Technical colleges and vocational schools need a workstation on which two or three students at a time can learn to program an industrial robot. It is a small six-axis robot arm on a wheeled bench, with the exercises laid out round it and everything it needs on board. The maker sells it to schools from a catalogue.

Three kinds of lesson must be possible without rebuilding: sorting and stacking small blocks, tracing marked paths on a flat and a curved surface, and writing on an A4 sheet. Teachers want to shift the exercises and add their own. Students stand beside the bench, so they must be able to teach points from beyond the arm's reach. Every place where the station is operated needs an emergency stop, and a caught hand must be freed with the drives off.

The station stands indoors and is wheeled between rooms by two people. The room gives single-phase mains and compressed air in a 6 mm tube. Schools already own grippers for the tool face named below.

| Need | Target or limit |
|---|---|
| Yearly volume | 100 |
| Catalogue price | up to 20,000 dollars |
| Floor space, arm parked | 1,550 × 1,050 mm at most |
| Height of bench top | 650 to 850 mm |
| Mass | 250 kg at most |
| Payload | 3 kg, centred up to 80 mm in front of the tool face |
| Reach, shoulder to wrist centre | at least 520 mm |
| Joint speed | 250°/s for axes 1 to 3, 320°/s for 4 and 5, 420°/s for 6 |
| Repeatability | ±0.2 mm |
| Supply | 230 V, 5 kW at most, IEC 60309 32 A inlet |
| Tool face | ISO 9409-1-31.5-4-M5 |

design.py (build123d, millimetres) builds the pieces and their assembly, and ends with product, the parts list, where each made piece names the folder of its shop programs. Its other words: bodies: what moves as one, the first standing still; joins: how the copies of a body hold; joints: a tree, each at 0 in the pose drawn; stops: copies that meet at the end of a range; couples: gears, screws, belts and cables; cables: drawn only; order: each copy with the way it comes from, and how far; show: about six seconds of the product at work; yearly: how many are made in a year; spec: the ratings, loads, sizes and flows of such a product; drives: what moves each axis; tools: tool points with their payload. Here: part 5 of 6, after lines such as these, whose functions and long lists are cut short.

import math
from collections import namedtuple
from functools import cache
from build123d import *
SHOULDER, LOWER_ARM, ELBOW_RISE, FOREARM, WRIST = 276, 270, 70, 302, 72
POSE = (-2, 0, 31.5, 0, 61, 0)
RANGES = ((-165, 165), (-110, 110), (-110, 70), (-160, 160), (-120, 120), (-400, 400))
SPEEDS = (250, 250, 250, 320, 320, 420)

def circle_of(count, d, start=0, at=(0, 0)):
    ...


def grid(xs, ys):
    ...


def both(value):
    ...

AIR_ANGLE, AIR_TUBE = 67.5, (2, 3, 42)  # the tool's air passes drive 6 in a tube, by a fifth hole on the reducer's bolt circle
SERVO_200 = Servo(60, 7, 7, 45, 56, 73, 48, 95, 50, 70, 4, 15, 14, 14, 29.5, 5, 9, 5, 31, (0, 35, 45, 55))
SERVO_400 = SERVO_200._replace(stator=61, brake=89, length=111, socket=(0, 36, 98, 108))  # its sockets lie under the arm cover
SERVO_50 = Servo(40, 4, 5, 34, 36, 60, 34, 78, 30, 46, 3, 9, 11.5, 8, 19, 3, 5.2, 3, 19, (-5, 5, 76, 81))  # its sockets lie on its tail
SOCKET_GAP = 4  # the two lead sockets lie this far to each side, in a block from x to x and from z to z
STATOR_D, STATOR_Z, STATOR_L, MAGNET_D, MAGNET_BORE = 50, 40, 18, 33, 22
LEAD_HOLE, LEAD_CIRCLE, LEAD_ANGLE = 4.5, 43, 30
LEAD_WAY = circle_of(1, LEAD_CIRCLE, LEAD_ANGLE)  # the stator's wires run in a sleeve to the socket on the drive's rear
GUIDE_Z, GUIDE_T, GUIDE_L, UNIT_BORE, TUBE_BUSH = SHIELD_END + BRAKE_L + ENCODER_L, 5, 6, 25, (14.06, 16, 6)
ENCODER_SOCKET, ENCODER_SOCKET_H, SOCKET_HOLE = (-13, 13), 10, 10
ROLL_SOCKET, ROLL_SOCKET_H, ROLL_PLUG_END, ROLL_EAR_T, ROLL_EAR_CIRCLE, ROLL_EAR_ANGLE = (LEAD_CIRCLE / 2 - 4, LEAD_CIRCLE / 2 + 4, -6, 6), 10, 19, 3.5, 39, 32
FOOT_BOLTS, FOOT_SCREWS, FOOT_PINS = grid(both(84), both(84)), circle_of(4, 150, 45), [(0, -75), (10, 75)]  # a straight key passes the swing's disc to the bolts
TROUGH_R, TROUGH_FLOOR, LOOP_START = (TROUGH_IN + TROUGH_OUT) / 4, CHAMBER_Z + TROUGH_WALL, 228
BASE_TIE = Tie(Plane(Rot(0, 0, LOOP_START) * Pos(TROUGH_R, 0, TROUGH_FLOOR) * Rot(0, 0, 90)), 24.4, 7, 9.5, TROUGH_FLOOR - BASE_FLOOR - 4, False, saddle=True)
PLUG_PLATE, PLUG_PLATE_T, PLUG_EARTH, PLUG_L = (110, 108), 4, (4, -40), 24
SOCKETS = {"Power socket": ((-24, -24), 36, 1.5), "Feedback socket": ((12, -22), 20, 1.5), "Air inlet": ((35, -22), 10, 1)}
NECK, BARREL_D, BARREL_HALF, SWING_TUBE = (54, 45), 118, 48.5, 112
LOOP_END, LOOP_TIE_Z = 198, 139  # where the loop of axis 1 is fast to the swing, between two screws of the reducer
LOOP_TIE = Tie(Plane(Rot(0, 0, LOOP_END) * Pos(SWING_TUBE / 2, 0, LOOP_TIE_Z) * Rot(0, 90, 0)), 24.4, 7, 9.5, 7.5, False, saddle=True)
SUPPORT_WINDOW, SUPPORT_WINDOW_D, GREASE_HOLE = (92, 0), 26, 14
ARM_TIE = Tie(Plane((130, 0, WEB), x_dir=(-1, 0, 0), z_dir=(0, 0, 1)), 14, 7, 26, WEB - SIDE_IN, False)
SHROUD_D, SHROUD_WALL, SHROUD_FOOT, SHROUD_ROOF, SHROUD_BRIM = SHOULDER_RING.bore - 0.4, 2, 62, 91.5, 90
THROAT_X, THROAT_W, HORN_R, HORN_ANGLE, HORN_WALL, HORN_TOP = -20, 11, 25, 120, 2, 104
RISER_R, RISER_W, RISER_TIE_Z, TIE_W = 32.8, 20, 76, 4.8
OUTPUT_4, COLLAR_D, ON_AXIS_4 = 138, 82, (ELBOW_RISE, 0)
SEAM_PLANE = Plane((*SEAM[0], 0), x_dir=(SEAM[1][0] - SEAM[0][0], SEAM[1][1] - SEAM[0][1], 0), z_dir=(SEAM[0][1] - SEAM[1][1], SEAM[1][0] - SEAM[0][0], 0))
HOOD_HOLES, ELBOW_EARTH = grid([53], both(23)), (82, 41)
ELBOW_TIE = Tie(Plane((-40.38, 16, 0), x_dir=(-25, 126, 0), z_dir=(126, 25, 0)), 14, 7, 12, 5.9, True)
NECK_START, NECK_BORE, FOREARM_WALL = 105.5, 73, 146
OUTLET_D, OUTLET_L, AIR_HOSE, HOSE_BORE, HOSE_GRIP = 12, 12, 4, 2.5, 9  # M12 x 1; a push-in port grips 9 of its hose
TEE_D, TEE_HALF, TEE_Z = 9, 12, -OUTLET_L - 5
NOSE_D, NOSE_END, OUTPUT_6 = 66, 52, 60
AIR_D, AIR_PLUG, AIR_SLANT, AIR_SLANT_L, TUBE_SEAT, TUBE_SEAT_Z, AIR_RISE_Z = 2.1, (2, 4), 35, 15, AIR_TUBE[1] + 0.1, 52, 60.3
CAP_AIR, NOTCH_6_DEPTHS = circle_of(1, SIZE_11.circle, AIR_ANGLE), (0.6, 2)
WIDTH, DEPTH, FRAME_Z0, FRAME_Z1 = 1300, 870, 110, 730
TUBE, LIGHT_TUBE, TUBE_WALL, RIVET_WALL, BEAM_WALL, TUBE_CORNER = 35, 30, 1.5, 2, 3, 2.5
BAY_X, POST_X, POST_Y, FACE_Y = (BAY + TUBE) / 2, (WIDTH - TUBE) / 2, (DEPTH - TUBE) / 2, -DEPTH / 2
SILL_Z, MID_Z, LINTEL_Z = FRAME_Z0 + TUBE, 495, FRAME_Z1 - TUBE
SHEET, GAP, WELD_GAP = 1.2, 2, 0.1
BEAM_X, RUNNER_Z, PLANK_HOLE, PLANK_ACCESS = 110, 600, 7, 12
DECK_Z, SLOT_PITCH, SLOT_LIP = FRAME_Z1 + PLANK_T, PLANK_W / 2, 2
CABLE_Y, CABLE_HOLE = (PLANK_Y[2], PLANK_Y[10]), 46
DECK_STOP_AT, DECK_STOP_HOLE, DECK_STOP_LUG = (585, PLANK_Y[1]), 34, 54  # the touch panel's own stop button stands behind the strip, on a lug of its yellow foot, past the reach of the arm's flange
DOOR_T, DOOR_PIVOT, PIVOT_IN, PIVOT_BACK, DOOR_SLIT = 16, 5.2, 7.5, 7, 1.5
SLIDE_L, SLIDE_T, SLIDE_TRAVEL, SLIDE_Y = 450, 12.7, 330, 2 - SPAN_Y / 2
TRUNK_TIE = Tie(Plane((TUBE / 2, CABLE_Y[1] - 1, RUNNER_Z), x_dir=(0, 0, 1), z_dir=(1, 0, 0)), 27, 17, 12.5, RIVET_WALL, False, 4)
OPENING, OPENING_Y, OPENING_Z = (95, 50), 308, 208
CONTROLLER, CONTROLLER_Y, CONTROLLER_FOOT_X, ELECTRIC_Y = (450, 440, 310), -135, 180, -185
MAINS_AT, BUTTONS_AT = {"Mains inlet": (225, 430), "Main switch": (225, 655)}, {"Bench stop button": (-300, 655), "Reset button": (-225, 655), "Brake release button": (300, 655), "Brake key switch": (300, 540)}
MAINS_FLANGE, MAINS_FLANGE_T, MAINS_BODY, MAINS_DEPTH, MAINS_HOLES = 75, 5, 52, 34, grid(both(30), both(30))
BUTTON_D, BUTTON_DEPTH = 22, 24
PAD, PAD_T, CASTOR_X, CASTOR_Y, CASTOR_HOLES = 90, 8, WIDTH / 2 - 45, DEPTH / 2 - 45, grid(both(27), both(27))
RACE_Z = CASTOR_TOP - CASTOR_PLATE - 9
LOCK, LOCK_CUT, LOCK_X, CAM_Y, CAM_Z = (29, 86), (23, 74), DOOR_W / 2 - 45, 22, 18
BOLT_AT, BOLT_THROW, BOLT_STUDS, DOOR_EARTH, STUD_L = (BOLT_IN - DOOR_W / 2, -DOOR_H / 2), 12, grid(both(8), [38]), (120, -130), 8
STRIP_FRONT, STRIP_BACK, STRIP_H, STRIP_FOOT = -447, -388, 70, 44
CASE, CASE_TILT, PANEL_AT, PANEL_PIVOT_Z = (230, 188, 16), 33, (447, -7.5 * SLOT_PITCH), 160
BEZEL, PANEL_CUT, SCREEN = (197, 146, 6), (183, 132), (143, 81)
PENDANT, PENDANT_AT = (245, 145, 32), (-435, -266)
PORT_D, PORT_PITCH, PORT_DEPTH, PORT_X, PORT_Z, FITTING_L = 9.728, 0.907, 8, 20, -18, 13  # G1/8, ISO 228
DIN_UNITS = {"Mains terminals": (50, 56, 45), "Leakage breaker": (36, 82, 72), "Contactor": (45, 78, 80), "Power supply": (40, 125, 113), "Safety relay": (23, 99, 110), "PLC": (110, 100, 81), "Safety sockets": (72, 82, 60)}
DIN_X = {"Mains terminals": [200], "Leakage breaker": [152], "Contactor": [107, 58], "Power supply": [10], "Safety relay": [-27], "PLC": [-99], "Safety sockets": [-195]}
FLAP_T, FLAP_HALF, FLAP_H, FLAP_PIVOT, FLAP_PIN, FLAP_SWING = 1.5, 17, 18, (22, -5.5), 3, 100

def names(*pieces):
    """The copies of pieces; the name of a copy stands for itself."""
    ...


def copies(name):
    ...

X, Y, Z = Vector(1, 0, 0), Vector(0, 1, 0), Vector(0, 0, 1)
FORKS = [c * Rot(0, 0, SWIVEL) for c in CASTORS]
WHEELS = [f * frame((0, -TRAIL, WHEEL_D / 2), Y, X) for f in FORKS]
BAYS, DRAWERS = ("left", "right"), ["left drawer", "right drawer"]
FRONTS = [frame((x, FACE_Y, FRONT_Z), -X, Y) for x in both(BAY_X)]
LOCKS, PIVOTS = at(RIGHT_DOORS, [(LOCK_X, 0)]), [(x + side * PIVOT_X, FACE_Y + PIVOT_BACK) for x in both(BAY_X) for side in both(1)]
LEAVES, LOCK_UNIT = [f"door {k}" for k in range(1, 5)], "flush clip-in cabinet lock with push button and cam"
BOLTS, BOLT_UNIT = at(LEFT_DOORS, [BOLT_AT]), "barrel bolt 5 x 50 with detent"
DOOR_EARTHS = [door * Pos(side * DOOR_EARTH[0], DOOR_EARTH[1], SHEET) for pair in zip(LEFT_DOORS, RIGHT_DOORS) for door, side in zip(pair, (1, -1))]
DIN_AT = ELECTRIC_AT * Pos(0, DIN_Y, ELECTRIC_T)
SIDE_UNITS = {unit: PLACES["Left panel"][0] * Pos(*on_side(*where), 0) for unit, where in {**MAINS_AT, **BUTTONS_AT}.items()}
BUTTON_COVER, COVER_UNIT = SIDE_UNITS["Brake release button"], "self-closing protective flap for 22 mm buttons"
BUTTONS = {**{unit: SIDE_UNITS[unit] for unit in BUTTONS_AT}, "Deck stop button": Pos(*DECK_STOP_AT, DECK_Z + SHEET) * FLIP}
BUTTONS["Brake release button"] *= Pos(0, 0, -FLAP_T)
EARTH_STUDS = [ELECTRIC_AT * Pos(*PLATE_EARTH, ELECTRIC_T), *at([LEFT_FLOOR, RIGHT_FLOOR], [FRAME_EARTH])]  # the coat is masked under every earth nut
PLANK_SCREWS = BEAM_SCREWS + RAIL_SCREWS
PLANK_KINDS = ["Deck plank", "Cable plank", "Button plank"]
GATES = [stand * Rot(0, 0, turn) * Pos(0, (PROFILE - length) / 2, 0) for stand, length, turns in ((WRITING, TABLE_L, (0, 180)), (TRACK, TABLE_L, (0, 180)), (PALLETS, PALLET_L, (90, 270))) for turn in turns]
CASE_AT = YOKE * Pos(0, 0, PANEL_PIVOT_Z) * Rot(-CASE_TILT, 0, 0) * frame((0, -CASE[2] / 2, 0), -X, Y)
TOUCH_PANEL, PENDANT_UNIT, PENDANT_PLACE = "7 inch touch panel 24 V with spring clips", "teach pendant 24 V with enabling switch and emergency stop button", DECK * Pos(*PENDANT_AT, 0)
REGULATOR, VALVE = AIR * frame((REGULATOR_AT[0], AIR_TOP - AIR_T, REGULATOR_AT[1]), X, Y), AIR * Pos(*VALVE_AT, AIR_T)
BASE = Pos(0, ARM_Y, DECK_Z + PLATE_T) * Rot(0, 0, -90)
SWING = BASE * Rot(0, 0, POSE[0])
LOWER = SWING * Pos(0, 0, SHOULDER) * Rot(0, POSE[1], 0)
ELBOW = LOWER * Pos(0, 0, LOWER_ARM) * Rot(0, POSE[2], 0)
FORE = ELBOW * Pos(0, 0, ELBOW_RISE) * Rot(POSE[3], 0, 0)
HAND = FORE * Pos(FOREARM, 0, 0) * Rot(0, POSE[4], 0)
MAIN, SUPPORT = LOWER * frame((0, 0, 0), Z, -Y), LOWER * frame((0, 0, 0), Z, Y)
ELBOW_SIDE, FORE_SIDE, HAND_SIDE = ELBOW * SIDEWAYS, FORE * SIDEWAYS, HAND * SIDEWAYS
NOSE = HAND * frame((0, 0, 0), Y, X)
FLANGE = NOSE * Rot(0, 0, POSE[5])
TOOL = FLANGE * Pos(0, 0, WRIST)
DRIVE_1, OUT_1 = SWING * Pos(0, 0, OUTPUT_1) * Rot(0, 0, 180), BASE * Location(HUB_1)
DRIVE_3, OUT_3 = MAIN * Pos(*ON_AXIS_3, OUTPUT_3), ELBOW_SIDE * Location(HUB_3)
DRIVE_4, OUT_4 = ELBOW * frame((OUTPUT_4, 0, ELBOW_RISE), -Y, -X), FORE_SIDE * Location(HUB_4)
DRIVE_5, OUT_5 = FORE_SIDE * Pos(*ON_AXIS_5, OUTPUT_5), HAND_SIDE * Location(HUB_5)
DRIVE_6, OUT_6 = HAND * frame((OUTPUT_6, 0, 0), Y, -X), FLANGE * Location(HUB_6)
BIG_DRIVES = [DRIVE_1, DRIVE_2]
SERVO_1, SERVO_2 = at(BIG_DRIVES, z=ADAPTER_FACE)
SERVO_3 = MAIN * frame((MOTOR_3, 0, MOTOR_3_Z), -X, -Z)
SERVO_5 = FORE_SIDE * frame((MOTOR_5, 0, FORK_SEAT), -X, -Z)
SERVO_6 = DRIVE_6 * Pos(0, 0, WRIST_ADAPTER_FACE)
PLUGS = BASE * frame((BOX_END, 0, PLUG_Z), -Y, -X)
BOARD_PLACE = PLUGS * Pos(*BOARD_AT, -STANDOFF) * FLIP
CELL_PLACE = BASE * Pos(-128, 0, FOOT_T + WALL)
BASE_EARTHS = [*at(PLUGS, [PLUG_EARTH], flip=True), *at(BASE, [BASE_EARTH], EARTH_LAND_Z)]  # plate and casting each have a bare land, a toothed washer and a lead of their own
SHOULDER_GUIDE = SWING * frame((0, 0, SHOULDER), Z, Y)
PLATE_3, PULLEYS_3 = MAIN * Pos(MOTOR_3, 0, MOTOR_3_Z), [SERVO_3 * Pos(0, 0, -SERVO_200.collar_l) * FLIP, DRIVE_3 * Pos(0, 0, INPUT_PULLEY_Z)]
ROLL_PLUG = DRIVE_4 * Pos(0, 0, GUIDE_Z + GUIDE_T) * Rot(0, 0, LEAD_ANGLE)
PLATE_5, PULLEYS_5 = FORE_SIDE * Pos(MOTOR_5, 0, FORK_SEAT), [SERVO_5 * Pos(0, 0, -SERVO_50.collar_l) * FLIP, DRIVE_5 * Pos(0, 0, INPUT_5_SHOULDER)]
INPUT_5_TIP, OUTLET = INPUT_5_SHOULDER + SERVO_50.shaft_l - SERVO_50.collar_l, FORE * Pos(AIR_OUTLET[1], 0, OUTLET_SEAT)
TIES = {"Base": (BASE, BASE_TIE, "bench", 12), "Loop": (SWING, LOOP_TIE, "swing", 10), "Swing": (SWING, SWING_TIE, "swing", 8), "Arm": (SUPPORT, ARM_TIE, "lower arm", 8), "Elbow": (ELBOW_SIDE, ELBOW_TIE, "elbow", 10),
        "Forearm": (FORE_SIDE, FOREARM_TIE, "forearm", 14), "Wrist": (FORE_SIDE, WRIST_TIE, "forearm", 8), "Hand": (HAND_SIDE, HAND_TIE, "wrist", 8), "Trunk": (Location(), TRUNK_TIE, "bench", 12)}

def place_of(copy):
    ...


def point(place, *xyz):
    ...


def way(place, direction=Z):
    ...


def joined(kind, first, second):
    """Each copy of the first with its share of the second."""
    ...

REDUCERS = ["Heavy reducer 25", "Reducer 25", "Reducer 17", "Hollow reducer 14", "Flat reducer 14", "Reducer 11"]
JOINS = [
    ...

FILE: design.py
    *[[cap, f"{label} flexspline-1", "press"] for cap, label in zip(names("Grease cap"), REDUCERS)], *joined("press", "Elbow grease cap", "Reducer 17 flexspline"), *joined("press", "Wrist grease cap", "Reducer 11 flexspline"), *joined("press", "Rotor seal", "Cable tube"),
    # the glue in round seats is retaining compound, which lets go when it is heated
    *joined("glue", "Shoulder bearing outer ring", "Arm support"), *joined("glue", "Elbow bearing outer ring", "Arm support"), *joined("glue", "Wrist bearing outer ring", "Wrist body"),
    *joined("glue", "Input bearing outer ring", "Input cover"), *joined("press", "Input bearing inner ring", "Input shaft"), *joined("glue", "Input shaft", "Reducer 17 wave generator"),
    *joined("glue", "Stop pad", "Lower arm"), *joined("glue", "Elbow pad", "Lower arm"), *joined("glue", "Shoulder pad", "Lower arm"), *joined("glue", "Swing pad", "Base"),
    *joined("glue", "Roll motor stator", "Roll cartridge"), *joined("glue", "Roll motor rotor", "Rotor shaft"), *joined("press", "End shield", "Roll cartridge"), *joined("press", "Rotor bearing inner ring", "Rotor shaft"),
    ["Rotor bearing outer ring-1", "Roll cartridge-1", "glue"], ["Rotor bearing outer ring-2", "End shield-1", "glue"],
    *joined("glue", "Hollow reducer 14 wave generator", "Rotor shaft"), *joined("glue", "Seal ring", "Hollow reducer 14 wave generator"), *joined("glue", "Roll brake disc", "Rotor shaft"), *joined("glue", "Roll encoder disc", "Rotor shaft"),
    *joined("glue", "Air tube", "Nose cap"), *joined("glue", "Cap way plug", "Nose cap"), *joined("glue", "Bracket way plug", "Tool bracket"),
    *joined("glue", "Cable tube", "Hollow reducer 14 flexspline"), *joined("press", "Access plug", "Forearm"), *joined("press", "Tool pin", "Tool flange"),
    *joined("snap", "Roll motor plug", "Roll motor socket"), ["Harness bush-1", "Cable tube-1", "press"], ["Harness bush-2", "Forearm-1", "press"], *joined("press", "Air tee", "Air outlet"),
    *joined("snap", "Shoulder guide", "Shoulder ring"), *joined("tie", "Shoulder harness tie", "Shoulder guide"), *joined("press", "Support grommet", "Arm support"),
]


def hinge(name, on, moves, place, direction=Z, **more):
    return {"name": name, "type": "hinge", "on": on, "moves": moves, "at": point(place), "axis": way(place, direction), **more}


LINKS = ["bench", "swing", "lower arm", "elbow", "forearm", "wrist", "flange"]
AXES = [(OUT_1, Z), (LOWER, Y), (ELBOW, Y), (FORE * Pos(OUTPUT_4, 0, 0), X), (HAND, Y), (FLANGE * Pos(0, 0, OUTPUT_6), Z)]
DOOR_SWING = 100
JOINTS = [
    *[hinge(f"axis {k + 1}", LINKS[k], LINKS[k + 1], *AXES[k], range=[end - POSE[k] for end in RANGES[k]]) for k in range(6)],
    hinge("rotor 1", "swing", "rotor 1", SERVO_1), hinge("rotor 2", "swing", "rotor 2", SERVO_2),
    hinge("input 3", "lower arm", "input 3", PULLEYS_3[1]), hinge("rotor 3", "lower arm", "rotor 3", PULLEYS_3[0]),
    hinge("rotor 4", "elbow", "rotor 4", DRIVE_4 * Pos(0, 0, STATOR_Z)),
    hinge("input 5", "forearm", "input 5", PULLEYS_5[1]), hinge("rotor 5", "forearm", "rotor 5", PULLEYS_5[0]), hinge("rotor 6", "wrist", "rotor 6", SERVO_6),
    *[{"name": drawer, "type": "slide", "on": "bench", "moves": drawer, "at": point(front), "axis": [0, -1, 0], "range": [0, SLIDE_TRAVEL]} for drawer, front in zip(DRAWERS, FRONTS)],
    *[{"name": f"{bay} bolt", "type": "slide", "on": leaf, "moves": f"{bay} bolt", "at": point(bolt, 0, 30, PIVOT_BACK), "axis": [0, 0, 1], "range": [0, BOLT_THROW], "holds_by": [f"Door bolt-{k + 1}", f"Bolt guide-{k + 1}"]} for k, (bay, leaf, bolt) in enumerate(zip(BAYS, LEAVES[::2], BOLTS))],
    *[hinge(leaf, "bench", leaf, Pos(*pivot, SILL_Z), Z * (1 if k % 2 else -1), range=[0, DOOR_SWING], after={f"{BAYS[k // 2]} cam": 90, **({} if k % 2 else {f"{BAYS[k // 2]} bolt": BOLT_THROW})}) for k, (leaf, pivot) in enumerate(zip(LEAVES, PIVOTS))],
    *[hinge(f"{bay} cam", leaf, f"{bay} cam", lock * Pos(0, CAM_Y, CAM_Z), -Z, range=[0, 90], holds_by=[f"Lock cam-{k + 1}", f"Lock body-{k + 1}"]) for k, (bay, leaf, lock) in enumerate(zip(BAYS, LEAVES[1::2], LOCKS))],
    hinge("button flap", "bench", "button flap", BUTTON_COVER * Pos(FLAP_PIVOT[0], 0, FLAP_PIVOT[1]), -Y, range=[0, FLAP_SWING], holds_by="hand"),
    *[hinge(f"castor {k + 1}", "bench", f"castor {k + 1}", fork * Pos(0, 0, RACE_Z)) for k, fork in enumerate(FORKS)],
    *[hinge(f"wheel {k + 1}", f"castor {k + 1}", f"wheel {k + 1}", wheel) for k, wheel in enumerate(WHEELS)],
]
# the controller ends the ranges of the axes; axes 4 to 6 have no buffers, and those of axes 1 to 3, just past the ranges, are not listed
STOPS = [{"joint": drawer, "at": end, "between": [f"Slide bar-{2 * k + 1}", f"Slide rail-{2 * k + 1}"]} for k, drawer in enumerate(DRAWERS) for end in (0, SLIDE_TRAVEL)]
STOPS += [{"joint": f"{bay} bolt", "at": end, "between": [f"Door bolt-{k + 1}", f"Bolt guide-{k + 1}"]} for k, bay in enumerate(BAYS) for end in (0, BOLT_THROW)]


def geared(follows, axis, ratio, label):
    return {"follows": follows, "drive": f"axis {axis}", "ratio": ratio, "between": [f"{label} wave generator-1", f"{label} flexspline-1"], "unit": True}


COUPLES = [
    geared("rotor 1", 1, 120, "Heavy reducer 25"), geared("rotor 2", 2, -120, "Reducer 25"), geared("input 3", 3, 100, "Reducer 17"),
    geared("rotor 4", 4, 50, "Hollow reducer 14"), geared("input 5", 5, 100, "Flat reducer 14"), geared("rotor 6", 6, 50, "Reducer 11"),
    {"follows": "rotor 3", "drive": "input 3", "between": names("Elbow pulley"), "belt": "Elbow belt-1"},
    {"follows": "rotor 5", "drive": "input 5", "between": names("Wrist pulley"), "belt": "Wrist belt-1"},
]
# rated and peak torque at each joint: the lesser of the reducer's rating and motor x ratio x 0.75; the drives limit the peaks of axes 1 and 2.
# With the shear at the shoulder, the peak of axis 2 tilts the bearing of axis 1 by 190 N m at most, of the 258 that it takes
MOTORS = [("Servo 200 W", 1, 57, 113), ("Servo 400 W", 1, 87, 130), ("Servo 200 W", 2, 31, 70), ("Roll motor", 1, 7, 23), ("Servo 50 W", 1, 5.4, 19), ("Servo 50 W", 2, 3.5, 8.3)]
DRIVES = [{"joint": f"axis {k + 1}", "by": [f"{label} stator-{copy}", f"{label} rotor-{copy}"], "rated": rated, "peak": peak, "speed": SPEEDS[k], "brake": True} for k, (label, copy, rated, peak) in enumerate(MOTORS)]


def some(name, first, count):
    return names(name)[first:first + count]


def put(what, direction=Z, travel=60, by=None):
    """Steps that bring copies in from a direction: of the frame `by`, or else of each copy's own."""
    steps = {}
    for copy in names(*([what] if isinstance(what, str) else what)):
        steps.setdefault(tuple(way(by or place_of(copy), direction)), []).append(copy)
    return [{"put": group, "from": list(heading), "travel": travel} for heading, group in steps.items()]


def one_by_one(what, direction=Z, travel=60, by=None):
    return [step for copy in names(*([what] if isinstance(what, str) else what)) for step in put(copy, direction, travel, by)]


def led(what, *moves):
    """Steps for copies that come in round corners; the moves run from their place outward."""
    return [{"put": names(*([what] if isinstance(what, str) else what)), "path": [[round(v, 3) for v in move] for move in moves]}]


def first(*what):
    return [{"put": names(*what)}]


def group(name, direction, travel, by, *steps):
    """Steps that build a group aside, and the step that brings it in."""
    return [{"group": name, "steps": sum(steps, [])}, {"put": [f"@{name}"], "from": way(by, direction), "travel": travel}]


def parts(label, copy, *kinds):
    return [f"{label} {kind}-{copy}" for kind in kinds]


def reducer_parts(label):
    return parts(label, 1, "output bearing", "circular spline", "flexspline", "wave generator")


def servo_parts(label, copy):
    return parts(label, copy, "stator", "rotor", "brake", "encoder")


def rings(label, copy=1):
    return parts(label, copy, "outer ring", "inner ring")


ROOM = Location()


def tied(link, *moves):
    """A harness tie, which may come in round corners given in its own frame, and its screw."""
    tie = f"{link} harness tie-1"
    return led(tie, *[Vector(way(place_of(tie), move)) for move in moves or [Z * 30]]) + put(f"{link} tie screw", Z, 20)


def gear_set(k, drive, *pressings):
    """What is pressed into a reducer's output flange goes in on the bench, with an anvil in the empty cup; the set then goes over its wave generator."""
    label = REDUCERS[k - 1]
    return group(f"gear set {k}", -Z, 40, drive, first(*reducer_parts(label)[:3]), *pressings, put(f"{label} dowel", -Z, 20))


def big_drive(k):
    d, label = BIG_DRIVES[k - 1], REDUCERS[k - 1]
    return group(f"drive {k}", -Z, 190, d, first(f"Motor adapter-{k}"), put(f"Lip seal-{k}", -Z, 20), put(servo_parts(*MOTORS[k - 1][:2]), Z, 50, d), put(some("Servo screw", 4 * k - 4, 4), Z, 130),
                 put(f"Adapter O-ring-{k}", -Z, 30), put(f"{label} wave generator", -Z, 40), put(f"Wave generator screw-{k}", Z, 40),
                 gear_set(k, d), put(f"Grease cap-{k}", -Z, 20)) + put(f"{label} screw", Z, 80)


def gate(k):
    g, legs = GATES[k], some("Stand leg", 2 * k, 2)
    nuts = put(some("Rail nut", 2 * k, 2), X, 150, g) + (put(some("Rail nut", 12, 2), X, 150, g) if k == 3 else [])
    return group(f"gate {k + 1}", Z, 40, g, first(legs[1]), put(some("Stand rail", 2 * k, 2), X, 30, g), put(some("Leg screw", 4 * k + 2, 2)), nuts, put(legs[0], X, 30, g), put(some("Leg screw", 4 * k, 2)),
                 put(f"Stand angle-{k + 1}", Y, 30), put(some("Angle screw", 2 * k, 2)))


def drawer(k):
    return group(DRAWERS[k - 1], -Y, 520, ROOM, first(f"Drawer box-{k}"), put(f"Drawer front-{k}", -Z, 30), put(f"Drawer pull-{k}", -Z, 30), put(names("Pen") * (k - 1), Z, 160, ROOM))


def locking_door(k):
    return group(f"{BAYS[k - 1]} locking door", -Y, 60, ROOM, first(f"Right door-{k}"), put([f"Door strike-{2 * k}", f"Door stud-{2 * k}"], Z, 20), put(f"Door nut-{2 * k}", Z, 20), put(parts("Lock", k, "body", "button"), -Z), put(f"Lock cam-{k}", Z, 30))


def bolted_door(k):
    studs = [f"Door stud-{2 * k - 1}", *some("Door stud", 2 * k + 2, 2)]
    return group(f"{BAYS[k - 1]} bolted door", -Y, 60, ROOM, first(f"Left door-{k}"), put([f"Door strike-{2 * k - 1}", *studs], Z, 20), put(f"Door nut-{2 * k - 1}", Z, 20))


def plank_screw(copy, where):
    """It is brought in by the open rear, and goes straight up through runner and beam."""
    x, y = where
    return led(copy, Z * (RUNNER_Z - FRAME_Z1 - 30), X * (-0.1 * x), Y * (DEPTH / 2 + 40 - y))[0]


FRAME_ORDER = [
    *first("Sill"), *put("Post-1", -X, by=ROOM), *put("Post-3", X, by=ROOM), *put("Mullion-1", Z, by=ROOM), *put("Mid rail", -Y, by=ROOM), *put("Top rail-1", Z, by=ROOM),
    *put(["Cross rail", "Deck beam", "Centre runner", "Side runner"], Y, by=ROOM), *put(["Back rail", "Top rail-2"], Y, by=ROOM), *put(["Post-2", "Post-4", "Mullion-2"], Y, by=ROOM), *put("Castor pad", -Z),
    *put("Floor bearer", -Z), *put("Divider", X, 700, ROOM), *led("Floor panel-1", Z * 45, X * -700), *led("Floor panel-2", Z * 45, X * 700), *put("Plate stay", -X, 700), *put(["Left panel", "Right panel", "Panel tab"], -Z),
]
CABINET_ORDER = [
    *put("Rivet nut", Z, 30), *tied("Trunk"), *put("Edge guard", -Z, 20),
    *[step for k in range(1, 5) for step in put(parts("Castor", k, "plate", "fork", "hub", "tyre"), -Z, by=ROOM)],
    *[step for copy, (x, y) in zip(names("Castor screw"), 4 * CASTOR_HOLES) for step in led(copy, Z * -11, (x, y, 0), Z * -100)],
    *put([unit for unit in SIDE_UNITS if unit != "Brake release button"], -Z),
    *group("brake release", -Z, 60, BUTTON_COVER, first("Button cover base"), put("Brake release button", -Z, 40), put("Button cover flap", -Z, 30)),
    *put(["Mains flange screw", *some("Button nut", 0, 4)], Z, 40), *put("Mains flange nut", Z, 20),
    *led("Robot controller", Z * 5, Y * -560), *led("Electric plate", Z * 20, Y * -320), *put("Floor screw", Z, 620), *put("Stay screw", Z, 280),
    *led("Earth stud-1", Y * 60, Z * 500), *put(some("Earth stud", 1, 2), Z, 60), *put("Earth nut-1", Z, 280), *put(some("Earth nut", 1, 2), Z, 620), *put("DIN rail", Z, 280), *put("DIN rail screw", Z, 20), *[step for unit in DIN_UNITS for step in put(unit, Z, 280)],
    *put(["Door catch", "Hinge washer"], -Y, by=ROOM), *put("Catch screw", Z, 30), *locking_door(1), *locking_door(2), *bolted_door(1), *bolted_door(2),
    *[step for k in (1, 2) for step in led([f"Bolt guide-{k}", f"Door bolt-{k}"], Z * BOLT_THROW, Y * 40, Z * 620)], *led(some("Door nut", 4, 4), Y * 40, Z * 620),
    *led(some("Hinge pin", 0, 4), Z * 16, Y * 60, Z * 620), *led(some("Hinge pin", 4, 4), Z * -16, Y * 60, Z * 300),
    *[step for k in range(1, 5) for step in put(parts("Slide", k, "rail", "bar"), Z, 30)], *put("Slide screw", Z, 30),
]
DECK_ORDER = [
    *one_by_one(PLANK_KINDS), *put("Plank nut", X, 1320, ROOM), *put("Deck nut", X, 1320, ROOM), *map(plank_screw, names("Plank screw", "Edge plank screw"), PLANK_SCREWS), *put("End cap", X, 20), *put("Grommet", Z, 30),
    *group("strip", Z, 30, ROOM, first("Front strip"), put("Strip end-1", -Z, 20), put("Strip end-2", Z, 20), put("Deck stop button", -Z, 40), put("Button nut-5", Z, 30)), *put(["Strip screw", "Pendant cable clip"]), *put("Clip screw"), *put("Adapter plate"), *put("Adapter plate screw"),
    *drawer(1), *drawer(2), *[step for copy in names("Drawer screw") for step in led(copy, Vector(way(place_of(copy))) * 60, Z * 85, Y * DEPTH)],  # a fitter draws the slides out for these
]
ELBOW_GROUP = group("elbow", Z, 130, LOWER, first("Elbow housing"), put("Elbow earth screw", Z, 20), led("Elbow earth nut", Vector(way(ELBOW_SIDE)) * 20, Vector(way(ELBOW_SIDE, Y)) * 110), tied("Elbow", Z * 10, X * 110),
                    put("Elbow ring"), put("Elbow ring screw"),
                    group("drive 4", -Z, 120, DRIVE_4, first("Roll cartridge"),
                          group("rotor 4", Z, 70, DRIVE_4, first("Rotor shaft"), put(rings("Rotor bearing", 1), -Z, 30), put(["Roll motor stator", "Roll motor rotor"]), put(rings("Rotor bearing", 2), Z, 40)),
                          put("End shield", Z, 40), put(["Roll brake", "Roll brake disc"], Z, 30), put(["Roll encoder", "Roll encoder disc"], Z, 20), put("Tube guide", Z, 20), put(["Tube bush", "Roll brake screw"], Z, 40),
                          put("Roll lead sleeve", Z, 50), put("Roll motor socket", Z, 20), put("Roll socket screw", Z, 20),
                          put(["Roll seal", "Roll O-ring"], -Z, 30), put("Axis 4 generator key", X, 40), put("Hollow reducer 14 wave generator", -Z, 30), put("Seal ring", -Z, 20), put("Rotor seal", -Z, 20),
                          gear_set(4, DRIVE_4), put("Cable tube", -Z, 110), put("Harness bush-1", Z, 20)),
                    put("Hollow reducer screw"), put("Roll motor plug", Z, 30))
ARM_ORDER = group(
    "arm", Z, 60, ROOM, first("Base"),
    group("connector plate", Z, 50, PLUGS, first("Connector plate"), put(list(SOCKETS), Z, 30), put(["Board standoff", "Earth washer-1"], Z, 20), put("Base earth screw", Z, 20), put("Feedback board", Z, 20), put("Board screw", Z, 20)),
    put("Connector plate screw", Z, 20), put("Encoder battery", Z, 150), put("Earth washer-2", Z, 50), put("Casting earth screw", Z, 50), put("Harness trough", Z, 100), put("Trough screw", Z, 100), tied("Base", Z * 100), put("Swing pad", Z, 40, BASE), put("Base lid", Z, 30), put(["Base lid screw", "Lid cap"], Z, 20),
    group("swing", Z, 110, BASE, first("Swing"), tied("Swing", Z * 40, X * -110), big_drive(1), big_drive(2), tied("Loop", Z * 70), put("Shoulder ring"), put("Shoulder ring screw")),
    put("Axis 1 output screw", Z, 90), put("Foot pin", -Z, 30), put("Foot", -Z, 40), put("Foot screw", Z, 40),
    group("lower arm", Z, 150, MAIN, first("Lower arm"), put("Support pin", Z, 30), put(["Stop pad", "Elbow pad", "Shoulder pad"], Z, 20),
          group("motor 3", Z, 130, MAIN, first("Elbow motor plate"), put(servo_parts("Servo 200 W", 2), Z, 40), put("Elbow motor screw", Z, 110)), put("Elbow plate screw")),
    put("Axis 2 output screw", Z, 30), ELBOW_GROUP,
    group("reducer 3", Z, 70, DRIVE_3, first("Input shaft"), put(rings("Input bearing"), Z, 40), put(["Input key", "Axis 3 generator key"], X, 50), put("Input cover", Z, 40), put(["Input seal", "Input O-ring"], -Z, 40),
          put("Reducer 17 wave generator", -Z, 40), gear_set(3, DRIVE_3, put(rings("Tail bearing"), -Z, 20)), put("Elbow grease cap", -Z, 20)),
    put("Reducer 17 screw"), put("Thrust ring", Z, 110), put("Axis 3 output screw", Z, 110),
    group("support", Z, 40, SUPPORT, first("Arm support"), tied("Arm", Z * 40), put("Support grommet", Z, 40), put(rings("Shoulder bearing"), -Z, 20), put(rings("Elbow bearing"), -Z, 20)), put("Support screw"),
    put("Shoulder guide", Z, 40), [{"put": names("Shoulder harness tie"), "in_place": "tied"}],
    put("Elbow pulley", Z, 30), put("Elbow belt", Z, 30), put("Elbow pulley cap", Z, 20), put("Elbow pulley screw", Z, 20),
    group("forearm", X, 50, FORE, first("Forearm"), tied("Forearm", Z * 10, X * 50), tied("Wrist"), put("Air outlet", Z, 20), led("Air tee", Vector(way(OUTLET)) * -12, Vector(way(FORE_SIDE)) * -70)),
    put(["Axis 4 output screw", "Harness bush-2"], Z, 220), put("Access plug", Z, 140),
    group("motor 5", Z, 110, FORE_SIDE, first("Wrist motor plate"), put(servo_parts("Servo 50 W", 1), Z, 30), put("Wrist motor screw", Z, 90)), put("Wrist plate screw", Z, 30),
    group("wrist", X, 130, FORE, first("Wrist body"), put(rings("Wrist bearing"), -Z, 20), tied("Hand", Z * 2, X * 30)),
    group("reducer 5", Z, 40, DRIVE_5, first("Flat reducer 14 output bearing", "Flat reducer 14 flexspline"), put("Flat reducer 14 dowel", -Z, 20),  # it comes in two halves, and is closed once the dowel is pressed
          put(["Flat reducer 14 circular spline", "Flat reducer 14 wave generator"], Z, 30)),
    put("Flat reducer screw", Z, 30), put("Axis 5 output screw", Z, 110), put("Wrist ring", -Z, 40), put("Wrist ring screw", Z, 30),
    put("Wrist pulley", Z, 20), put("Wrist belt", Z, 20), put("Wrist pulley cap", Z, 20), put("Wrist pulley screw", Z, 20),
    group("drive 6", -Z, 120, DRIVE_6, first("Wrist adapter"), put("Wrist seal", -Z, 20), put(servo_parts("Servo 50 W", 2), Z, 30), put("Axis 6 motor screw", Z, 90), put("Wrist O-ring", -Z, 20), put("Reducer 11 wave generator", -Z, 30),
          put("Axis 6 generator screw", Z, 20), gear_set(6, DRIVE_6), put("Wrist grease cap", -Z, 20),
          group("nose cap", Z, 60, NOSE, first("Nose cap"), put("Air tube", -Z, 20), put("Cap way plug", Z, 20), [{"put": names("Union O-ring"), "in_place": "opened"}])),
    put("Nose screw", Z, 40), group("flange", Z, 20, FLANGE, first("Tool flange"), put("Tool pin", Z, 20)), put("Flange screw", Z, 20),
    put("Wrist cover", -X, 20), put("Wrist cover screw", Z, 20), put("Elbow cover", SEAM_PLANE.z_dir, 70), put("Elbow cover screw", Z, 20),
    put("Forearm cover", Z, 30), put("Forearm cover screw", Z, 30), put("Arm cover", Z, 30), put("Arm cover screw", Z, 30))
MODULE_ORDER = [
    *[step for copy, (x, y) in zip(names("Foot bolt"), FOOT_BOLTS) for step in led(copy, Z * 40, (y / 2, -x / 2, 0), Z * 700)], *put("Rear panel", -Z), *put("Rear panel screw", Z, 20),
    *group("tool", Z, 20, TOOL, first("Tool bracket"), put(["Suction stem", "Suction cup"], Z, 20), put(["Tool air port", "Bracket way plug"], Z, 20), put("Tool O-ring", -Z, 20)), *put("Tool screw", Z, 30),
    *[step for k in range(6) for step in gate(k)], *put("Stand screw", Z, 20),
    *put("Air bracket"), *put("Air bracket screw", Z, 20), *put("Vacuum valve", Z, 30), *put("Valve screw", Z, 30), *put("Filter regulator", -Z, 50), *put("Regulator nut", Z, 50), *put("Hose fitting", Z, 20),
    *put(["Writing top", "Track top", "Pallet top"], Z, 30), *put("Top screw", Z, 30), *put(["Track cheek", "Stacking plate", "Pallet plate", "Paper"], Z, 30, ROOM), *put("Track sheet", Z, 30),
    *put(["Track screw", "Pallet screw"], Z, 40), *put(["Pallet block", "Paper magnet"], Z, 20),
    *put("Panel yoke"), *put("Yoke screw", Z, 20), *put("Panel case", Z, 120, ROOM), *put("Panel pivot screw", Z, 20), *led("Panel pivot nut-1", X * 15, Y * 120), *led("Panel pivot nut-2", X * -15, Y * 120),
    *put(["Touch panel", "Touch panel front", "Touch panel screen"], -Z, 50), *put(["Pendant", "Pendant screen", "Emergency stop button"]),
]


# ================================================================ cables and hoses
# A lead of several cores is one cable, and its plug is part of the socket that it ends on
def spot(body, place, x, y, z):
    return body, (place * Pos(x, y, z)).position


def spots(body, place, *corners):
    return [spot(body, place, *corner) for corner in corners]


def cable(d, finish, *runs):
    """A cable from corner to corner of its runs, bent at just over three diameters."""
    corners = [corner for run in runs for corner in run]
    ways = [(b[1] - a[1]).normalized() for a, b in zip(corners, corners[1:])]
    through = [(*corners[0][:2], ways[0])]
    for (body, here, *heading), before, after in zip(corners[1:], ways, ways[1:]):
        reach = 0 if heading else 3.05 * d * math.tan(math.radians(before.get_angle(after)) / 2)
        through += [(body, here - before * reach, before), (body, here + after * reach, after)] if reach > 0.5 else [(body, here, heading[0] if heading else (before + after).normalized())]
    through.append((*corners[-1][:2], ways[-1]))
    return {"d": d, "finish": finish, "through": [[body, [round(v, 2) for v in p], [round(v, 4) for v in w]] for body, p, w in through]}


def headed(body, place, where, heading):
    return *spot(body, place, *where), Vector(way(place, Vector(heading).normalized()))


def slack(place, bodies, line, ends, across, offset):
    """A lead that keeps its place in a bundle round a smooth line; the bodies take one point each."""
    spine, points = Edge.make_spline([Vector(p) for p in line], [Vector(end).normalized() for end in ends], scale=False), []
    for k in range(10 * len(bodies) - 9):
        share = k / (10 * len(bodies) - 10)
        ahead = spine.tangent_at(share)
        across = (across - ahead * across.dot(ahead)).normalized()
        if k % 10 == 0:
            points.append(headed(bodies[k // 10], place, spine.position_at(share) + across * offset[0] + ahead.cross(across) * offset[1], ahead))
    return points


def polar(r, angle, z):
    return (*circle_of(1, 2 * r, angle)[0], z)


# ---- the arm's harness is a band of two rows, power and encoder; each motor and the air have a column
# Inside the arm the leads have no jacket: loose ETFE cores of fine-stranded wire, 1.3 across at most, lie greased in an open braid. The contacts are snapped into their plugs once a lead is drawn in
BAND_PITCH, BAND_ROW = 3.5, 3.3
COLUMNS = {1: -3, 2: 3, 3: 2, 4: -2, 5: 1, 6: 0, "air": -1}
POWER_LEADS, ENCODER_LEAD = {1: 3.4, 2: 3.4, 3: 3.4, 4: 2.7, 5: 2.7, 6: 2.7}, 2.6  # 4 x 0.5 and 2 x 0.14 mm2 are 3.4 across; 4 x 0.2 and 2 x 0.14 mm2 are 2.7
ENCODER_PLUGS, TRUNK_PLUG, BATTERY_PLUG, PLUG_H = grid((-22, 0, 22), (-12.5, -3)), (-8, 12), (24, 12), 8  # on the feedback board
LOOP_R, LOOP_TURN, LOOP_RISE_R = 24, 333, 22.5  # the turn of axis 1 rolls half as far as the swing, and keeps its radius: 7.5 diameters for the thickest lead
THROAT = {(3, 1): (-1, 0), (5, 1): (0, 0), (4, 1): (1, 0), (3, -1): (-1, 1), (6, 1): (0, 1), ("air", 0): (1, 1), (5, -1): (-1, 2), (6, -1): (0, 2), (4, -1): (1, 2)}  # column and layer between the shoulder's horns
ROLL_LANES, ROLL_LANE_D = [("air", 0), (6, -1), (5, -1), (5, 1), (6, 1)], 6  # in the bore of axis 4 the leads lie in a ring
# Slack coils wind and unwind with axes 4 and 5, so that no lead twists more than 360 degrees a metre between its ties
ROLL_COIL = [(-29.5, 23, -1.5), (-41, 49, -10), (-43, 73, -31), (-21, 103, -30), (-7, 105, 13), (-22, 77, 34), (-21, 36, 17), (-17, 32, -18), (-12, 54, -30), (0, 72, -18), (32, ELBOW_RISE, 0)]
WRIST_COIL = [(234, 17, -56.5), (248, 11, -58), (262, -18, -61), (293, -31, -60), (323, -19, -60), (329, 3, -60), (314, 24, -59), (269, 24, -60), (266, 1, -62), (287, -10, -59), (FOREARM, 0, -36)]


def through_tie(link, c, r, *stations):
    """Corners on the line of a tie's band."""
    place, tie, body, _ = TIES[link]
    return spots(body, place * Location(tie.plane), *[(x, c, tie.stand + r) for x in stations])


def round_axis_1(body, r, angle, z, climb=0):
    heading = Vector(0, 1, 0).rotate(Axis.X, climb).rotate(Axis.Z, angle)
    return headed(body, SWING if body == "swing" else BASE, polar(r, angle, z), heading)


def rolling_loop(c, r):
    """From the base's tie along the trough, back over itself, and up on edge to the swing's tie."""
    lane, turn, tied_z, riser = TROUGH_R + c, LOOP_R + r, TROUGH_FLOOR + BASE_TIE.stand - r, SWING_TUBE / 2 + LOOP_TIE.stand + r
    middle, rise_z = TROUGH_FLOOR + BAND_ROW + LOOP_R + 0.1, LOOP_TIE_Z - 6.5
    run = spots("bench", BASE, (-122, 16 - c, tied_z), (-lane, 16 - c, tied_z)) + [round_axis_1("bench", lane, angle, tied_z) for angle in (195, LOOP_START - 15, LOOP_START + 9)]
    run += [round_axis_1("bench", lane, angle, middle - turn) for angle in range(LOOP_TURN - 72, LOOP_TURN, 24)]
    for climb in range(0, 181, 45):
        ahead, down = (turn * f(math.radians(climb)) for f in (math.sin, math.cos))
        run.append(round_axis_1("bench" if climb <= 90 else "swing", lane, LOOP_TURN + math.degrees(ahead / lane) - POSE[0] * (climb > 90), middle - down, climb))
    run += [round_axis_1("swing", lane, angle, middle + turn, 180) for angle in (305, 280, 255)]
    run.append(round_axis_1("swing", riser, LOOP_END + math.degrees(LOOP_RISE_R / riser), rise_z - LOOP_RISE_R - c, 180))
    return run + [(*through_tie("Loop", -c, r, LOOP_TIE_Z - rise_z)[0], Z), *through_tie("Loop", -c, r, -8)]

def harness(to, row):
    """The corners of one lead, from the base to where it leaves the band; row is 1 for power, -1 for an encoder and 0 for the air."""
    c, r, reach = COLUMNS[to] * BAND_PITCH, row * BAND_ROW / 2, {"air": 5}.get(to, to)
    run = rolling_loop(c, r)
    if reach == 1:
        return run
    run += spots("swing", SWING, (-57 - r, c - 12, 162)) + through_tie("Swing", -c, -r, -18)
    if reach == 2:
        return run + through_tie("Swing", -c, -r, 45)
    run += spots("swing", SWING, (-40.2 - r, c - 3, 231 + r), (-c, c - 3, 231 + r))
    c, r = -c, -r
    (x, y, _), (column, layer) = polar(RISER_R + r, 180 - math.degrees(c / RISER_R), 0), THROAT[to, row]
    column, over = column * (THROAT_W - AIR_HOSE) / 2, SHROUD_ROOF + SHROUD_WALL + 1.8 + layer * BAND_ROW
    run += spots("swing", SHOULDER_GUIDE, (x, y, 47), (x, y, RISER_TIE_Z + TIE_W - 3), (x, column, over), (THROAT_X + 8, column, over))
    if reach == 3:
        return run + spots("lower arm", SUPPORT, (70, -27 - r, over))
    c -= BAND_PITCH / 2
    run += spots("lower arm", SUPPORT, (82, column + 32, over)) + through_tie("Arm", -c, r, 12, ARM_TIE.plane.origin.X - LOWER_ARM - r)
    run += spots("elbow", ELBOW_SIDE, (c, r - 3, -30), (c, r - 3, c), (r - 24.4, r - 3, c))
    if reach == 4:
        return run + through_tie("Elbow", c, r, 12)
    lane = circle_of(5, ROLL_LANE_D)[ROLL_LANES.index((to, row))]
    coil = slack(ELBOW_SIDE, 20 * ["elbow"], ROLL_COIL, (ELBOW_TIE.plane.x_dir, X), Z, lane)
    _, y, z = (FORE_SIDE.inverse() * Pos(coil[-1][1])).position
    return run + through_tie("Elbow", c, r, 0) + coil[1:] + spots("forearm", FORE_SIDE, (FOREARM_WALL, y, z))


def from_socket(name, k, count):
    (x, y), d, _ = SOCKETS[name]
    (x, y), z = circle_of(count, d / 2 * (count > 1), at=(x, y))[k], -5
    return spots("bench", PLUGS, (x, y, z), (x, y, z - 20))


def from_board(plug):
    return spots("bench", BOARD_PLACE, (*plug, PLUG_H), (*plug, PLUG_H + 18))


def under_socket(body, place, s, side, z):
    """The last corners, along a servo's side to one of the two sockets there."""
    return spots(body, place, *[(s.side / 2 + 3, side * SOCKET_GAP, end) for end in (z, s.socket[2])])


def to_tail(body, place, side, x, back):
    """The same to a socket on the tail of a 50 W servo."""
    return spots(body, place, *[(x, side * SOCKET_GAP, SERVO_50.socket[3] + z) for z in (back, 0)])


def to_idle_side(column):
    return through_tie("Forearm", column * 3, 0, -23, 31)


def to_wrist(lane):
    """Through the wrist tie, round the fork's end and through the wrist ring."""
    coil = slack(FORE_SIDE, 15 * ["forearm"] + ["wrist"], WRIST_COIL, (X, Z), Y, (lane, 0))
    _, end, heading = coil[-1]
    return coil + [("wrist", end + heading * 13.6)]


def branch(axis, row):
    if axis == 1:
        return spots("swing", SERVO_1, (53 + 2 * row, 24 - row, 34 + row)) + under_socket("swing", SERVO_1, SERVO_200, -row, 33)
    if axis == 2:
        return under_socket("swing", SERVO_2, SERVO_400, row, 31)
    if axis == 3:
        socket_z = sum(SERVO_200.socket[2:]) / 2
        return (spots("lower arm", SUPPORT, (SUPPORT_WINDOW[0] - 3, row * SOCKET_GAP, 78))
                + spots("lower arm", SERVO_3, *[(x, -row * SOCKET_GAP, socket_z) for x in (51, SERVO_200.socket[1])]))
    if axis == 4:
        (x, y), end = (LEAD_WAY[0], GUIDE_Z + GUIDE_T + ROLL_PLUG_END) if row > 0 else (ENCODER_SOCKET, GUIDE_Z + ENCODER_SOCKET_H)
        return spots("elbow", ELBOW_SIDE, (-52, 70, 9 + 2 * row), (-52, 96, 9 + 2 * row), (-32, 116, 9 + 2 * row)) + spots("elbow", DRIVE_4, (x, 46, end + 9), (x, y, end + 9), (x, y, end))
    if axis == 5:
        return to_idle_side(row / 2 - 1) + to_tail("forearm", SERVO_5, row, 0, 17)
    lane = 1.5 * row - 1.6
    return (to_idle_side(row / 2 + 1) + spots("forearm", FORE_SIDE, (205, WRIST_COIL[0][1] + lane, WRIST_COIL[0][2])) + to_wrist(lane)
            + spots("wrist", HAND_SIDE, (-36, 1.5 * row, -22.4), (-62.5, 1.5 * row, -22.4)) + to_tail("wrist", SERVO_6, -row, -2.2, 13.5))


def from_tee(side, out):
    """From the floor of one of the tee's ports, straight out."""
    return spots("forearm", OUTLET, *[(side * x, 0, TEE_Z) for x in (TEE_HALF - HOSE_GRIP, TEE_HALF + out)])


def earth_lead(*corners):
    return cable(2, "green and yellow rubber", *corners)


def from_earth_pin(side, back):
    x, y = SOCKETS["Power socket"][0]
    return spots("bench", PLUGS, (x, y + 2 * side, -5), (x, y + 2 * side, -back))


ARM_CABLES = [
    *[cable(d, "orange rubber", from_socket("Power socket", axis - 1, 6), harness(axis, 1), branch(axis, 1)) for axis, d in POWER_LEADS.items()],
    *[cable(ENCODER_LEAD, "green rubber", from_board(ENCODER_PLUGS[axis - 1]), harness(axis, -1), branch(axis, -1)) for axis in range(1, 7)],
    cable(AIR_HOSE, "blue plastic", from_socket("Air inlet", 0, 1), harness("air", 0), spots("forearm", FORE_SIDE, (158, 2, 2.3)), from_tee(-1, 10)[::-1]),
    cable(AIR_HOSE, "blue plastic", from_tee(1, 12.5), spots("forearm", FORE_SIDE, (210.5, WRIST_COIL[0][1] + 3.4, WRIST_COIL[0][2])), to_wrist(3.4), spots("wrist", HAND_SIDE, (-26, 7, -22.4), (-26, 27.5, -5)),
          spots("wrist", NOSE, *[(*CAP_AIR[0], TUBE_SEAT_Z - AIR_TUBE[2] - back) for back in (10, 0)])),
    *[cable(1.3, "orange rubber", spots("elbow", DRIVE_4, *[(*phase, z) for z in (STATOR_Z + STATOR_L, GUIDE_Z + GUIDE_T)])) for phase in circle_of(3, 1.8, at=LEAD_WAY[0])],
    *[cable(1.1, colour, spots("elbow", ROLL_PLUG, (STATOR_D / 2, y, -22), (26.5, y, -17), (26.5, y, -1), (ROLL_SOCKET[1], y, 4))) for colour, y in (("red rubber", -0.8), ("black rubber", 0.8))],
    earth_lead(spots("elbow", ROLL_PLUG, (LEAD_CIRCLE / 2, -4, ROLL_PLUG_END), (LEAD_CIRCLE / 2, -4, ROLL_PLUG_END + 7)), spots("elbow", ELBOW_SIDE, (12, 76, 36), (44, 44, 28), (60, 38, -27), (*ELBOW_EARTH, -27), (*ELBOW_EARTH, -36))),
    cable(4, "green rubber", from_board(TRUNK_PLUG), from_socket("Feedback socket", 0, 1)[::-1]),
    *[cable(1.5, colour, from_board((BATTERY_PLUG[0] + side, BATTERY_PLUG[1])), spots("bench", CELL_PLACE, (0, 20 + 4 * side, 40), (0, 20 + 4 * side, 17))) for colour, side in (("red rubber", -1), ("black rubber", 1))],
    earth_lead(from_earth_pin(-1, 18), spots("bench", PLUGS, (*PLUG_EARTH, -18), (*PLUG_EARTH, -3))),
    earth_lead(from_earth_pin(1, 45), spots("bench", BASE_EARTHS[1], (0, 24, -62), (0, 24, 2.7), (0, 2.8, 2.7))),
]


# ---- the bench's wiring
def terminal(unit, x, side, out=24, copy=0):
    """From a terminal on the top (side 1) or bottom of a unit on the rail, straight out."""
    x, y = DIN_X[unit][copy] + x, side * DIN_UNITS[unit][1] / 2
    return spots("bench", DIN_AT, (x, y, out), (x, side * (76 + out / 4), out))


def bridge(finish, start, end):
    return cable(4 if finish in (LIVE, NEUTRAL) else 2.5, finish, terminal(*start), terminal(*end)[::-1])


def run(*corners):
    return spots("bench", ROOM, *corners)


def into_controller(x, z):
    back = CONTROLLER_Y + CONTROLLER[1] / 2
    return run((x, back + 50, z), (x, back, z))


def over_plate(unit, x, copy=0):
    """From a top terminal over the plate's edge and back behind the drawers."""
    start, bend = terminal(unit, x, 1, 14, copy)
    return [start, *run((bend[1].X, bend[1].Y, 470), (bend[1].X, 130, 470))]


def round_plate(unit, x, y, z, copy=0):
    """From a bottom terminal down to z, round the plate's end and back to y."""
    start, bend = terminal(unit, x, -1, 16, copy)
    return [start, *run((bend[1].X, bend[1].Y, z), (-34, bend[1].Y, z), (-34, y, z))]


def to_controller(x, y, z):
    """Through the divider's opening at y, z, and to the controller's rear at x."""
    return run((x, y, z)) + into_controller(x, z)


def from_side(unit, rise, depth, out):
    return spots("bench", SIDE_UNITS[unit], (rise, 0, depth), (rise, 0, depth + out))


def from_button(unit, rise):
    """From a button along the left panel, and down behind the drawer."""
    start, bend = from_side(unit, rise, BUTTON_DEPTH, 16)
    return [start, bend, *run((bend[1].X, 130 + rise, bend[1].Z), (bend[1].X, 130 + rise, 470))]


def hank():
    """The pendant's cable lies in two long turns behind the strip: 1.6 m, with which it is carried out of the arm's reach."""
    far, near, z = STRIP_BACK + 3.6, STRIP_BACK + 46, DECK_Z + SHEET + 3.5
    return run((-277, far, z), (-630, far, z), (-630, near, z + 5.5), (-330, near, z + 5), (-330, far, z + 10.5), (-630, far, z + 7), (-630, near, z + 12.5), (-270, near, z + 12.5), (-215, STRIP_BACK + 18, DECK_Z + 7))


def up_to_front(x, side, y):
    """From behind the drawers along the centre runner, up through the front grommet, and along the strip to one side."""
    return run((x - 45, 130, 660), (x, 60, 672), (x, CABLE_Y[0] + y, 672), (x, CABLE_Y[0] + y, DECK_Z + 30), (x + 40 * side, STRIP_BACK + 12 + y, DECK_Z + 7))


def from_plug(name, x, y):
    """From a plug on the base down through the rear grommet and the tie on the centre runner."""
    at = SOCKETS[name][0]
    start = spot("bench", PLUGS, *at, PLUG_PLATE_T + PLUG_L)
    return [start, *run((start[1].X, CABLE_Y[1] + y, start[1].Z), (x, CABLE_Y[1] + y, DECK_Z - 10), (TUBE / 2 + TRUNK_TIE.stand, CABLE_Y[1] + y, RUNNER_Z + 50), (TUBE / 2 + TRUNK_TIE.stand, CABLE_Y[1] + y, RUNNER_Z - 60))]


def to_panel(x):
    return run((PANEL_AT[0] + x - 10, STRIP_BACK + 20 + x / 4, DECK_Z + 7), (PANEL_AT[0] + x, PANEL_AT[1] - 8, DECK_Z + 22)) + spots("bench", CASE_AT, (-x, -PANEL_CUT[1] / 2 - 18, 26), (-x, -PANEL_CUT[1] / 2, 26))


def to_valve(x):
    y = CABLE_Y[1] + 8 + x
    return run((-60, y, 660), (-10, y, 690), (-10, y, DECK_Z + 18), (-70, y - 38, DECK_Z + 2)) + spots("bench", VALVE, (x - 10, -61, 30 + x), (x - 10, -60, 8), (x - 10, -32, 8))


def door_strap(k):
    """From a door's stud, in a loop past its hinge, to the floor's stud."""
    stud, floor = DOOR_EARTHS[k].position, EARTH_STUDS[1 + k // 2]
    loop = run((stud.X, FACE_Y + 46, SILL_Z + 8), (floor.position.X, FACE_Y + 50 + 30 * (k % 2), SILL_Z + 8))
    return cable(3, EARTH, spots(LEAVES[k], DOOR_EARTHS[k], (0, 0, STUD_L), (0, 0, 45)), loop, spots("bench", floor, (0, -2.5, 8)))


LIVE, NEUTRAL, EARTH, PLUS, MINUS, SIGNAL, HOSE = "brown rubber", "blue rubber", "green and yellow rubber", "red rubber", "black rubber", "grey rubber", "#2a9fe0 plastic"
BENCH_CABLES = [
    cable(12, "black rubber", from_side("Mains inlet", 0, MAINS_DEPTH, 40), from_side("Main switch", -12, MAINS_DEPTH, 40)[::-1]),
    cable(12, "black rubber", from_side("Main switch", 12, MAINS_DEPTH, 76), run((-539, MAINS_AT["Main switch"][0], 172)), round_plate("Mains terminals", 6, MAINS_AT["Main switch"][0], 172)[::-1]),
    *[bridge(colour, ("Mains terminals", x - 12, 1, out), ("Leakage breaker", x, 1, out)) for colour, x, out in ((LIVE, -6, 24), (NEUTRAL, 6, 12))],
    *[bridge(colour, ("Leakage breaker", x, -1, out), ("Contactor", x, -1, out)) for colour, x, out in ((LIVE, -10, 44), (NEUTRAL, -2, 36))],
    *[bridge(colour, ("Leakage breaker", x, -1, out), ("Power supply", x - 10, -1, out)) for colour, x, out in ((LIVE, 4, 28), (NEUTRAL, 10, 24))],
    *[bridge(colour, ("Contactor", x, 1, out), ("Contactor", x, 1, out, 1)) for colour, x, out in ((LIVE, -8, 46), (NEUTRAL, 2, 38))],
    *[bridge(colour, ("Power supply", x, 1, out + 8 * k), (unit, x, 1, out + 8 * k)) for k, unit in enumerate(("Safety sockets", "PLC", "Safety relay")) for colour, x, out in ((PLUS, -5, 22), (MINUS, 5, 26))],
    *[bridge(colour, ("Safety relay", x, 1, out + 10 * k), ("Contactor", x + 14, 1, out - 34, k)) for k in range(2) for colour, x, out in ((PLUS, -4, 56), (MINUS, 4, 61))],
    *[bridge(EARTH, ("Power supply", 16, side, 7), ("Mains terminals", 18, side, 7)) for side in both(1)],  # the supply's case, and its 0 V
    cable(4, EARTH, terminal("Mains terminals", -4, -1, 30), spots("bench", EARTH_STUDS[0], (0, 0, 34), (0, 0, 14.5))),
    cable(4, EARTH, terminal("Mains terminals", -16, -1, 30), spots("bench", EARTH_STUDS[1], (0, 0, 40), (0, 0, 14.8))),
    cable(10, "black rubber", round_plate("Leakage breaker", 13, OPENING_Y, 194), to_controller(150, OPENING_Y, 194)),
    cable(10, "black rubber", round_plate("Contactor", 0, OPENING_Y - 16, 206, 1), to_controller(130, OPENING_Y - 16, 206)),
    cable(4, EARTH, round_plate("Mains terminals", -10, OPENING_Y - 28, 215), to_controller(112, OPENING_Y - 28, 215)),
    *[door_strap(k) for k in range(4)],
    cable(5, SIGNAL, round_plate("Safety relay", 0, OPENING_Y + 14, 227), to_controller(170, OPENING_Y + 14, 227)),
    cable(5, SIGNAL, from_button("Bench stop button", 6), over_plate("Safety relay", -6)[::-1]),
    cable(5, SIGNAL, spots("bench", BUTTONS["Deck stop button"], (0, 0, BUTTON_DEPTH)), run((*DECK_STOP_AT, 686), (18, DECK_STOP_AT[1], 686), (18, 130, 686), (-60, 150, 660)), over_plate("Safety relay", 0)[::-1]),
    cable(4, SIGNAL, from_button("Reset button", 0), over_plate("Safety relay", 6)[::-1]),
    *[bridge(SIGNAL, ("Safety relay", x, -1, out), ("Contactor", 16, -1, out, k)) for k, x, out in ((0, -6, 53), (1, 6, 49))], bridge(SIGNAL, ("Contactor", -17, 1, 53), ("Contactor", -17, 1, 53, 1)),
    cable(4, SIGNAL, from_side("Brake release button", 0, BUTTON_DEPTH - FLAP_T, 16 + FLAP_T), from_side("Brake key switch", 6, BUTTON_DEPTH, 16)[::-1]),
    cable(5, SIGNAL, from_side("Brake key switch", -6, BUTTON_DEPTH, 16), run((-609, OPENING_Y + 32, OPENING_Z)), to_controller(220, OPENING_Y + 32, OPENING_Z)),
    cable(5, SIGNAL, round_plate("PLC", 30, OPENING_Y + 24, 221), to_controller(200, OPENING_Y + 24, 221)),
    cable(16, "black rubber", from_plug("Power socket", 8, 3), run((260, 240, 400)), into_controller(260, 380)),
    cable(8, "black rubber", from_plug("Feedback socket", -6, -10), run((300, 200, 420)), into_controller(300, 400)),
    cable(7, "black rubber", spots("bench", PENDANT_PLACE, (PENDANT[0] / 2, -40, 14), (PENDANT[0] / 2 + 35, -40, 14)), hank(), up_to_front(-8, -1, 6)[:0:-1], run((50, 130, 660), (350, 200, 440)), into_controller(350, 400)),
    cable(2.5, PLUS, over_plate("Power supply", -12), up_to_front(3, 1, -8), to_panel(28)),
    cable(2.5, MINUS, over_plate("Power supply", 12), up_to_front(8, 1, -3), to_panel(36)),
    cable(4, SIGNAL, over_plate("PLC", 40), up_to_front(9, 1, 7), to_panel(-70)),
    cable(2, PLUS, over_plate("PLC", -30), to_valve(0)),
    cable(2, MINUS, over_plate("PLC", -36), to_valve(4)),
    cable(6, HOSE, spots("bench", REGULATOR, (PORT_X + FITTING_L, 0, PORT_Z), (58, 0, PORT_Z)), spots("bench", VALVE, (76, 8, 12), (17, 8, 12))),
    cable(6, HOSE, spots("bench", VALVE, (-17, 0, 12), (-70, 0, 12), (-150, -57, 20)), run((-120, 320, DECK_Z + 6)), spots("bench", PLUGS, (*SOCKETS["Air inlet"][0], 55), (*SOCKETS["Air inlet"][0], PLUG_PLATE_T + PLUG_L))),
]

# the taught points of a lesson, as angles of axes 1 to 6, with the seconds to each: palletising, the curved track, writing
LESSON = [((28.9, 3.7, 41.2, 0, 45.1, 28.9), 0.6), ((28.9, 9.7, 44, 0, 36.3, 28.9), 0.4), ((-8.4, 0.6, 41.2, 0, 48.2, 22.6), 0.5), ((-17.7, 14.4, 37.2, 0, 38.4, 72.3), 0.5),
          ((-76.5, 13.7, 21.3, 0, 54.9, 2.2), 0.7), ((-88.5, 25.8, 19.7, 0, 44.5, 1.5), 0.4), ((-91.5, 25.9, 19.7, -40.5, 51.3, 26.4), 0.6), ((-80.2, 13.3, 10.2, 0, 66.4, 1.5), 0.4),
          ((80.2, 13.3, 10.2, 0, 66.4, 1.5), 1.1), ((88.6, 32.3, 16.1, 0, 41.6, -1.4), 0.4), ((100.5, 39.6, 4.3, 0, 46.1, 10.5), 0.4), (POSE, 0.9)]
SHOW = [{"move": {f"axis {k + 1}": round(angle - POSE[k], 1) for k, angle in enumerate(angles)}, "seconds": seconds} for angles, seconds in LESSON]


if __name__ == "__main__":
    assembly = Compound(children=[
        *copies("Post"),  # Post
        *copies("Sill"),  # Sill
        *copies("Back rail"),  # Back rail
        *copies("Top rail"),  # Top rail
        *copies("Mullion"),  # Mullion
        *copies("Mid rail"),  # Mid rail
        *copies("Cross rail"),  # Cross rail
        *copies("Deck beam"),  # Deck beam
        *copies("Centre runner"),  # Centre runner
        *copies("Side runner"),  # Side runner
        *copies("Right panel"),  # Right panel
        *copies("Left panel"),  # Left panel
        *copies("Rear panel"),  # Rear panel
        *copies("Panel tab"),  # Panel tab
        *copies("Rear panel screw"),  # Rear panel screw
        *copies("Divider"),  # Divider
        *copies("Floor panel"),  # Floor panel
        *copies("Floor bearer"),  # Floor bearer
        *copies("Plate stay"),  # Plate stay
        *copies("Edge guard"),  # Edge guard
        *copies("Castor pad"),  # Castor pad
        *copies("Castor plate"),  # Castor plate
        *copies("Castor fork"),  # Castor fork
        *copies("Castor hub"),  # Castor hub
        *copies("Castor tyre"),  # Castor tyre
        *copies("Castor screw"),  # Castor screw
        *copies("Drawer front"),  # Drawer front
        *copies("Drawer box"),  # Drawer box
        *copies("Drawer pull"),  # Drawer pull
        *copies("Slide rail"),  # Slide rail
        *copies("Slide bar"),  # Slide bar
        *copies("Slide screw"),  # Slide screw
        *copies("Drawer screw"),  # Drawer screw
        *copies("Left door"),  # Left door
        *copies("Right door"),  # Right door
        *copies("Door strike"),  # Door strike
        *copies("Lock body"),  # Lock body
        *copies("Lock button"),  # Lock button
        *copies("Lock cam"),  # Lock cam
        *copies("Hinge pin"),  # Hinge pin
        *copies("Hinge washer"),  # Hinge washer
        *copies("Door catch"),  # Door catch
        *copies("Catch screw"),  # Catch screw
        *copies("Bolt guide"),  # Bolt guide
        *copies("Door bolt"),  # Door bolt
        *copies("Door stud"),  # Door stud
        *copies("Door nut"),  # Door nut
        *copies("Electric plate"),  # Electric plate
        *copies("DIN rail"),  # DIN rail
        *copies("Mains terminals"),  # Mains terminals
        *copies("Leakage breaker"),  # Leakage breaker
        *copies("Contactor"),  # Contactor
        *copies("Power supply"),  # Power supply
        *copies("Safety relay"),  # Safety relay
        *copies("PLC"),  # PLC
        *copies("Safety sockets"),  # Safety sockets
        *copies("Robot controller"),  # Robot controller
        *copies("Mains inlet"),  # Mains inlet
        *copies("Main switch"),  # Main switch
        *copies("Mains flange screw"),  # Mains flange screw
        *copies("Mains flange nut"),  # Mains flange nut
        *copies("Bench stop button"),  # Bench stop button
        *copies("Deck stop button"),  # Deck stop button
        *copies("Reset button"),  # Reset button
        *copies("Brake release button"),  # Brake release button
        *copies("Brake key switch"),  # Brake key switch
        *copies("Button cover base"),  # Button cover base
        *copies("Button cover flap"),  # Button cover flap
        *copies("Button nut"),  # Button nut
        *copies("Floor screw"),  # Floor screw
        *copies("Stay screw"),  # Stay screw
        *copies("Rivet nut"),  # Rivet nut
        *copies("Earth stud"),  # Earth stud
        *copies("Earth nut"),  # Earth nut
        *copies("DIN rail screw"),  # DIN rail screw
        *copies("Deck plank"),  # Deck plank
        *copies("Cable plank"),  # Cable plank
        *copies("Button plank"),  # Button plank
        *copies("End cap"),  # End cap
        *copies("Grommet"),  # Grommet
        *copies("Plank screw"),  # Plank screw
        *copies("Edge plank screw"),  # Edge plank screw
        *copies("Front strip"),  # Front strip
        *copies("Strip end"),  # Strip end
        *copies("Strip screw"),  # Strip screw
        *copies("Pendant cable clip"),  # Pendant cable clip
        *copies("Clip screw"),  # Clip screw
        *copies("Stand leg"),  # Stand leg
        *copies("Stand rail"),  # Stand rail
        *copies("Stand angle"),  # Stand angle
        *copies("Leg screw"),  # Leg screw
        *copies("Angle screw"),  # Angle screw
        *copies("Stand screw"),  # Stand screw
        *copies("Writing top"),  # Writing top
        *copies("Track top"),  # Track top
        *copies("Pallet top"),  # Pallet top
        *copies("Top screw"),  # Top screw
        *copies("Paper"),  # Paper
        *copies("Paper magnet"),  # Paper magnet
        *copies("Track cheek"),  # Track cheek
        *copies("Track sheet"),  # Track sheet
        *copies("Track screw"),  # Track screw
        *copies("Stacking plate"),  # Stacking plate
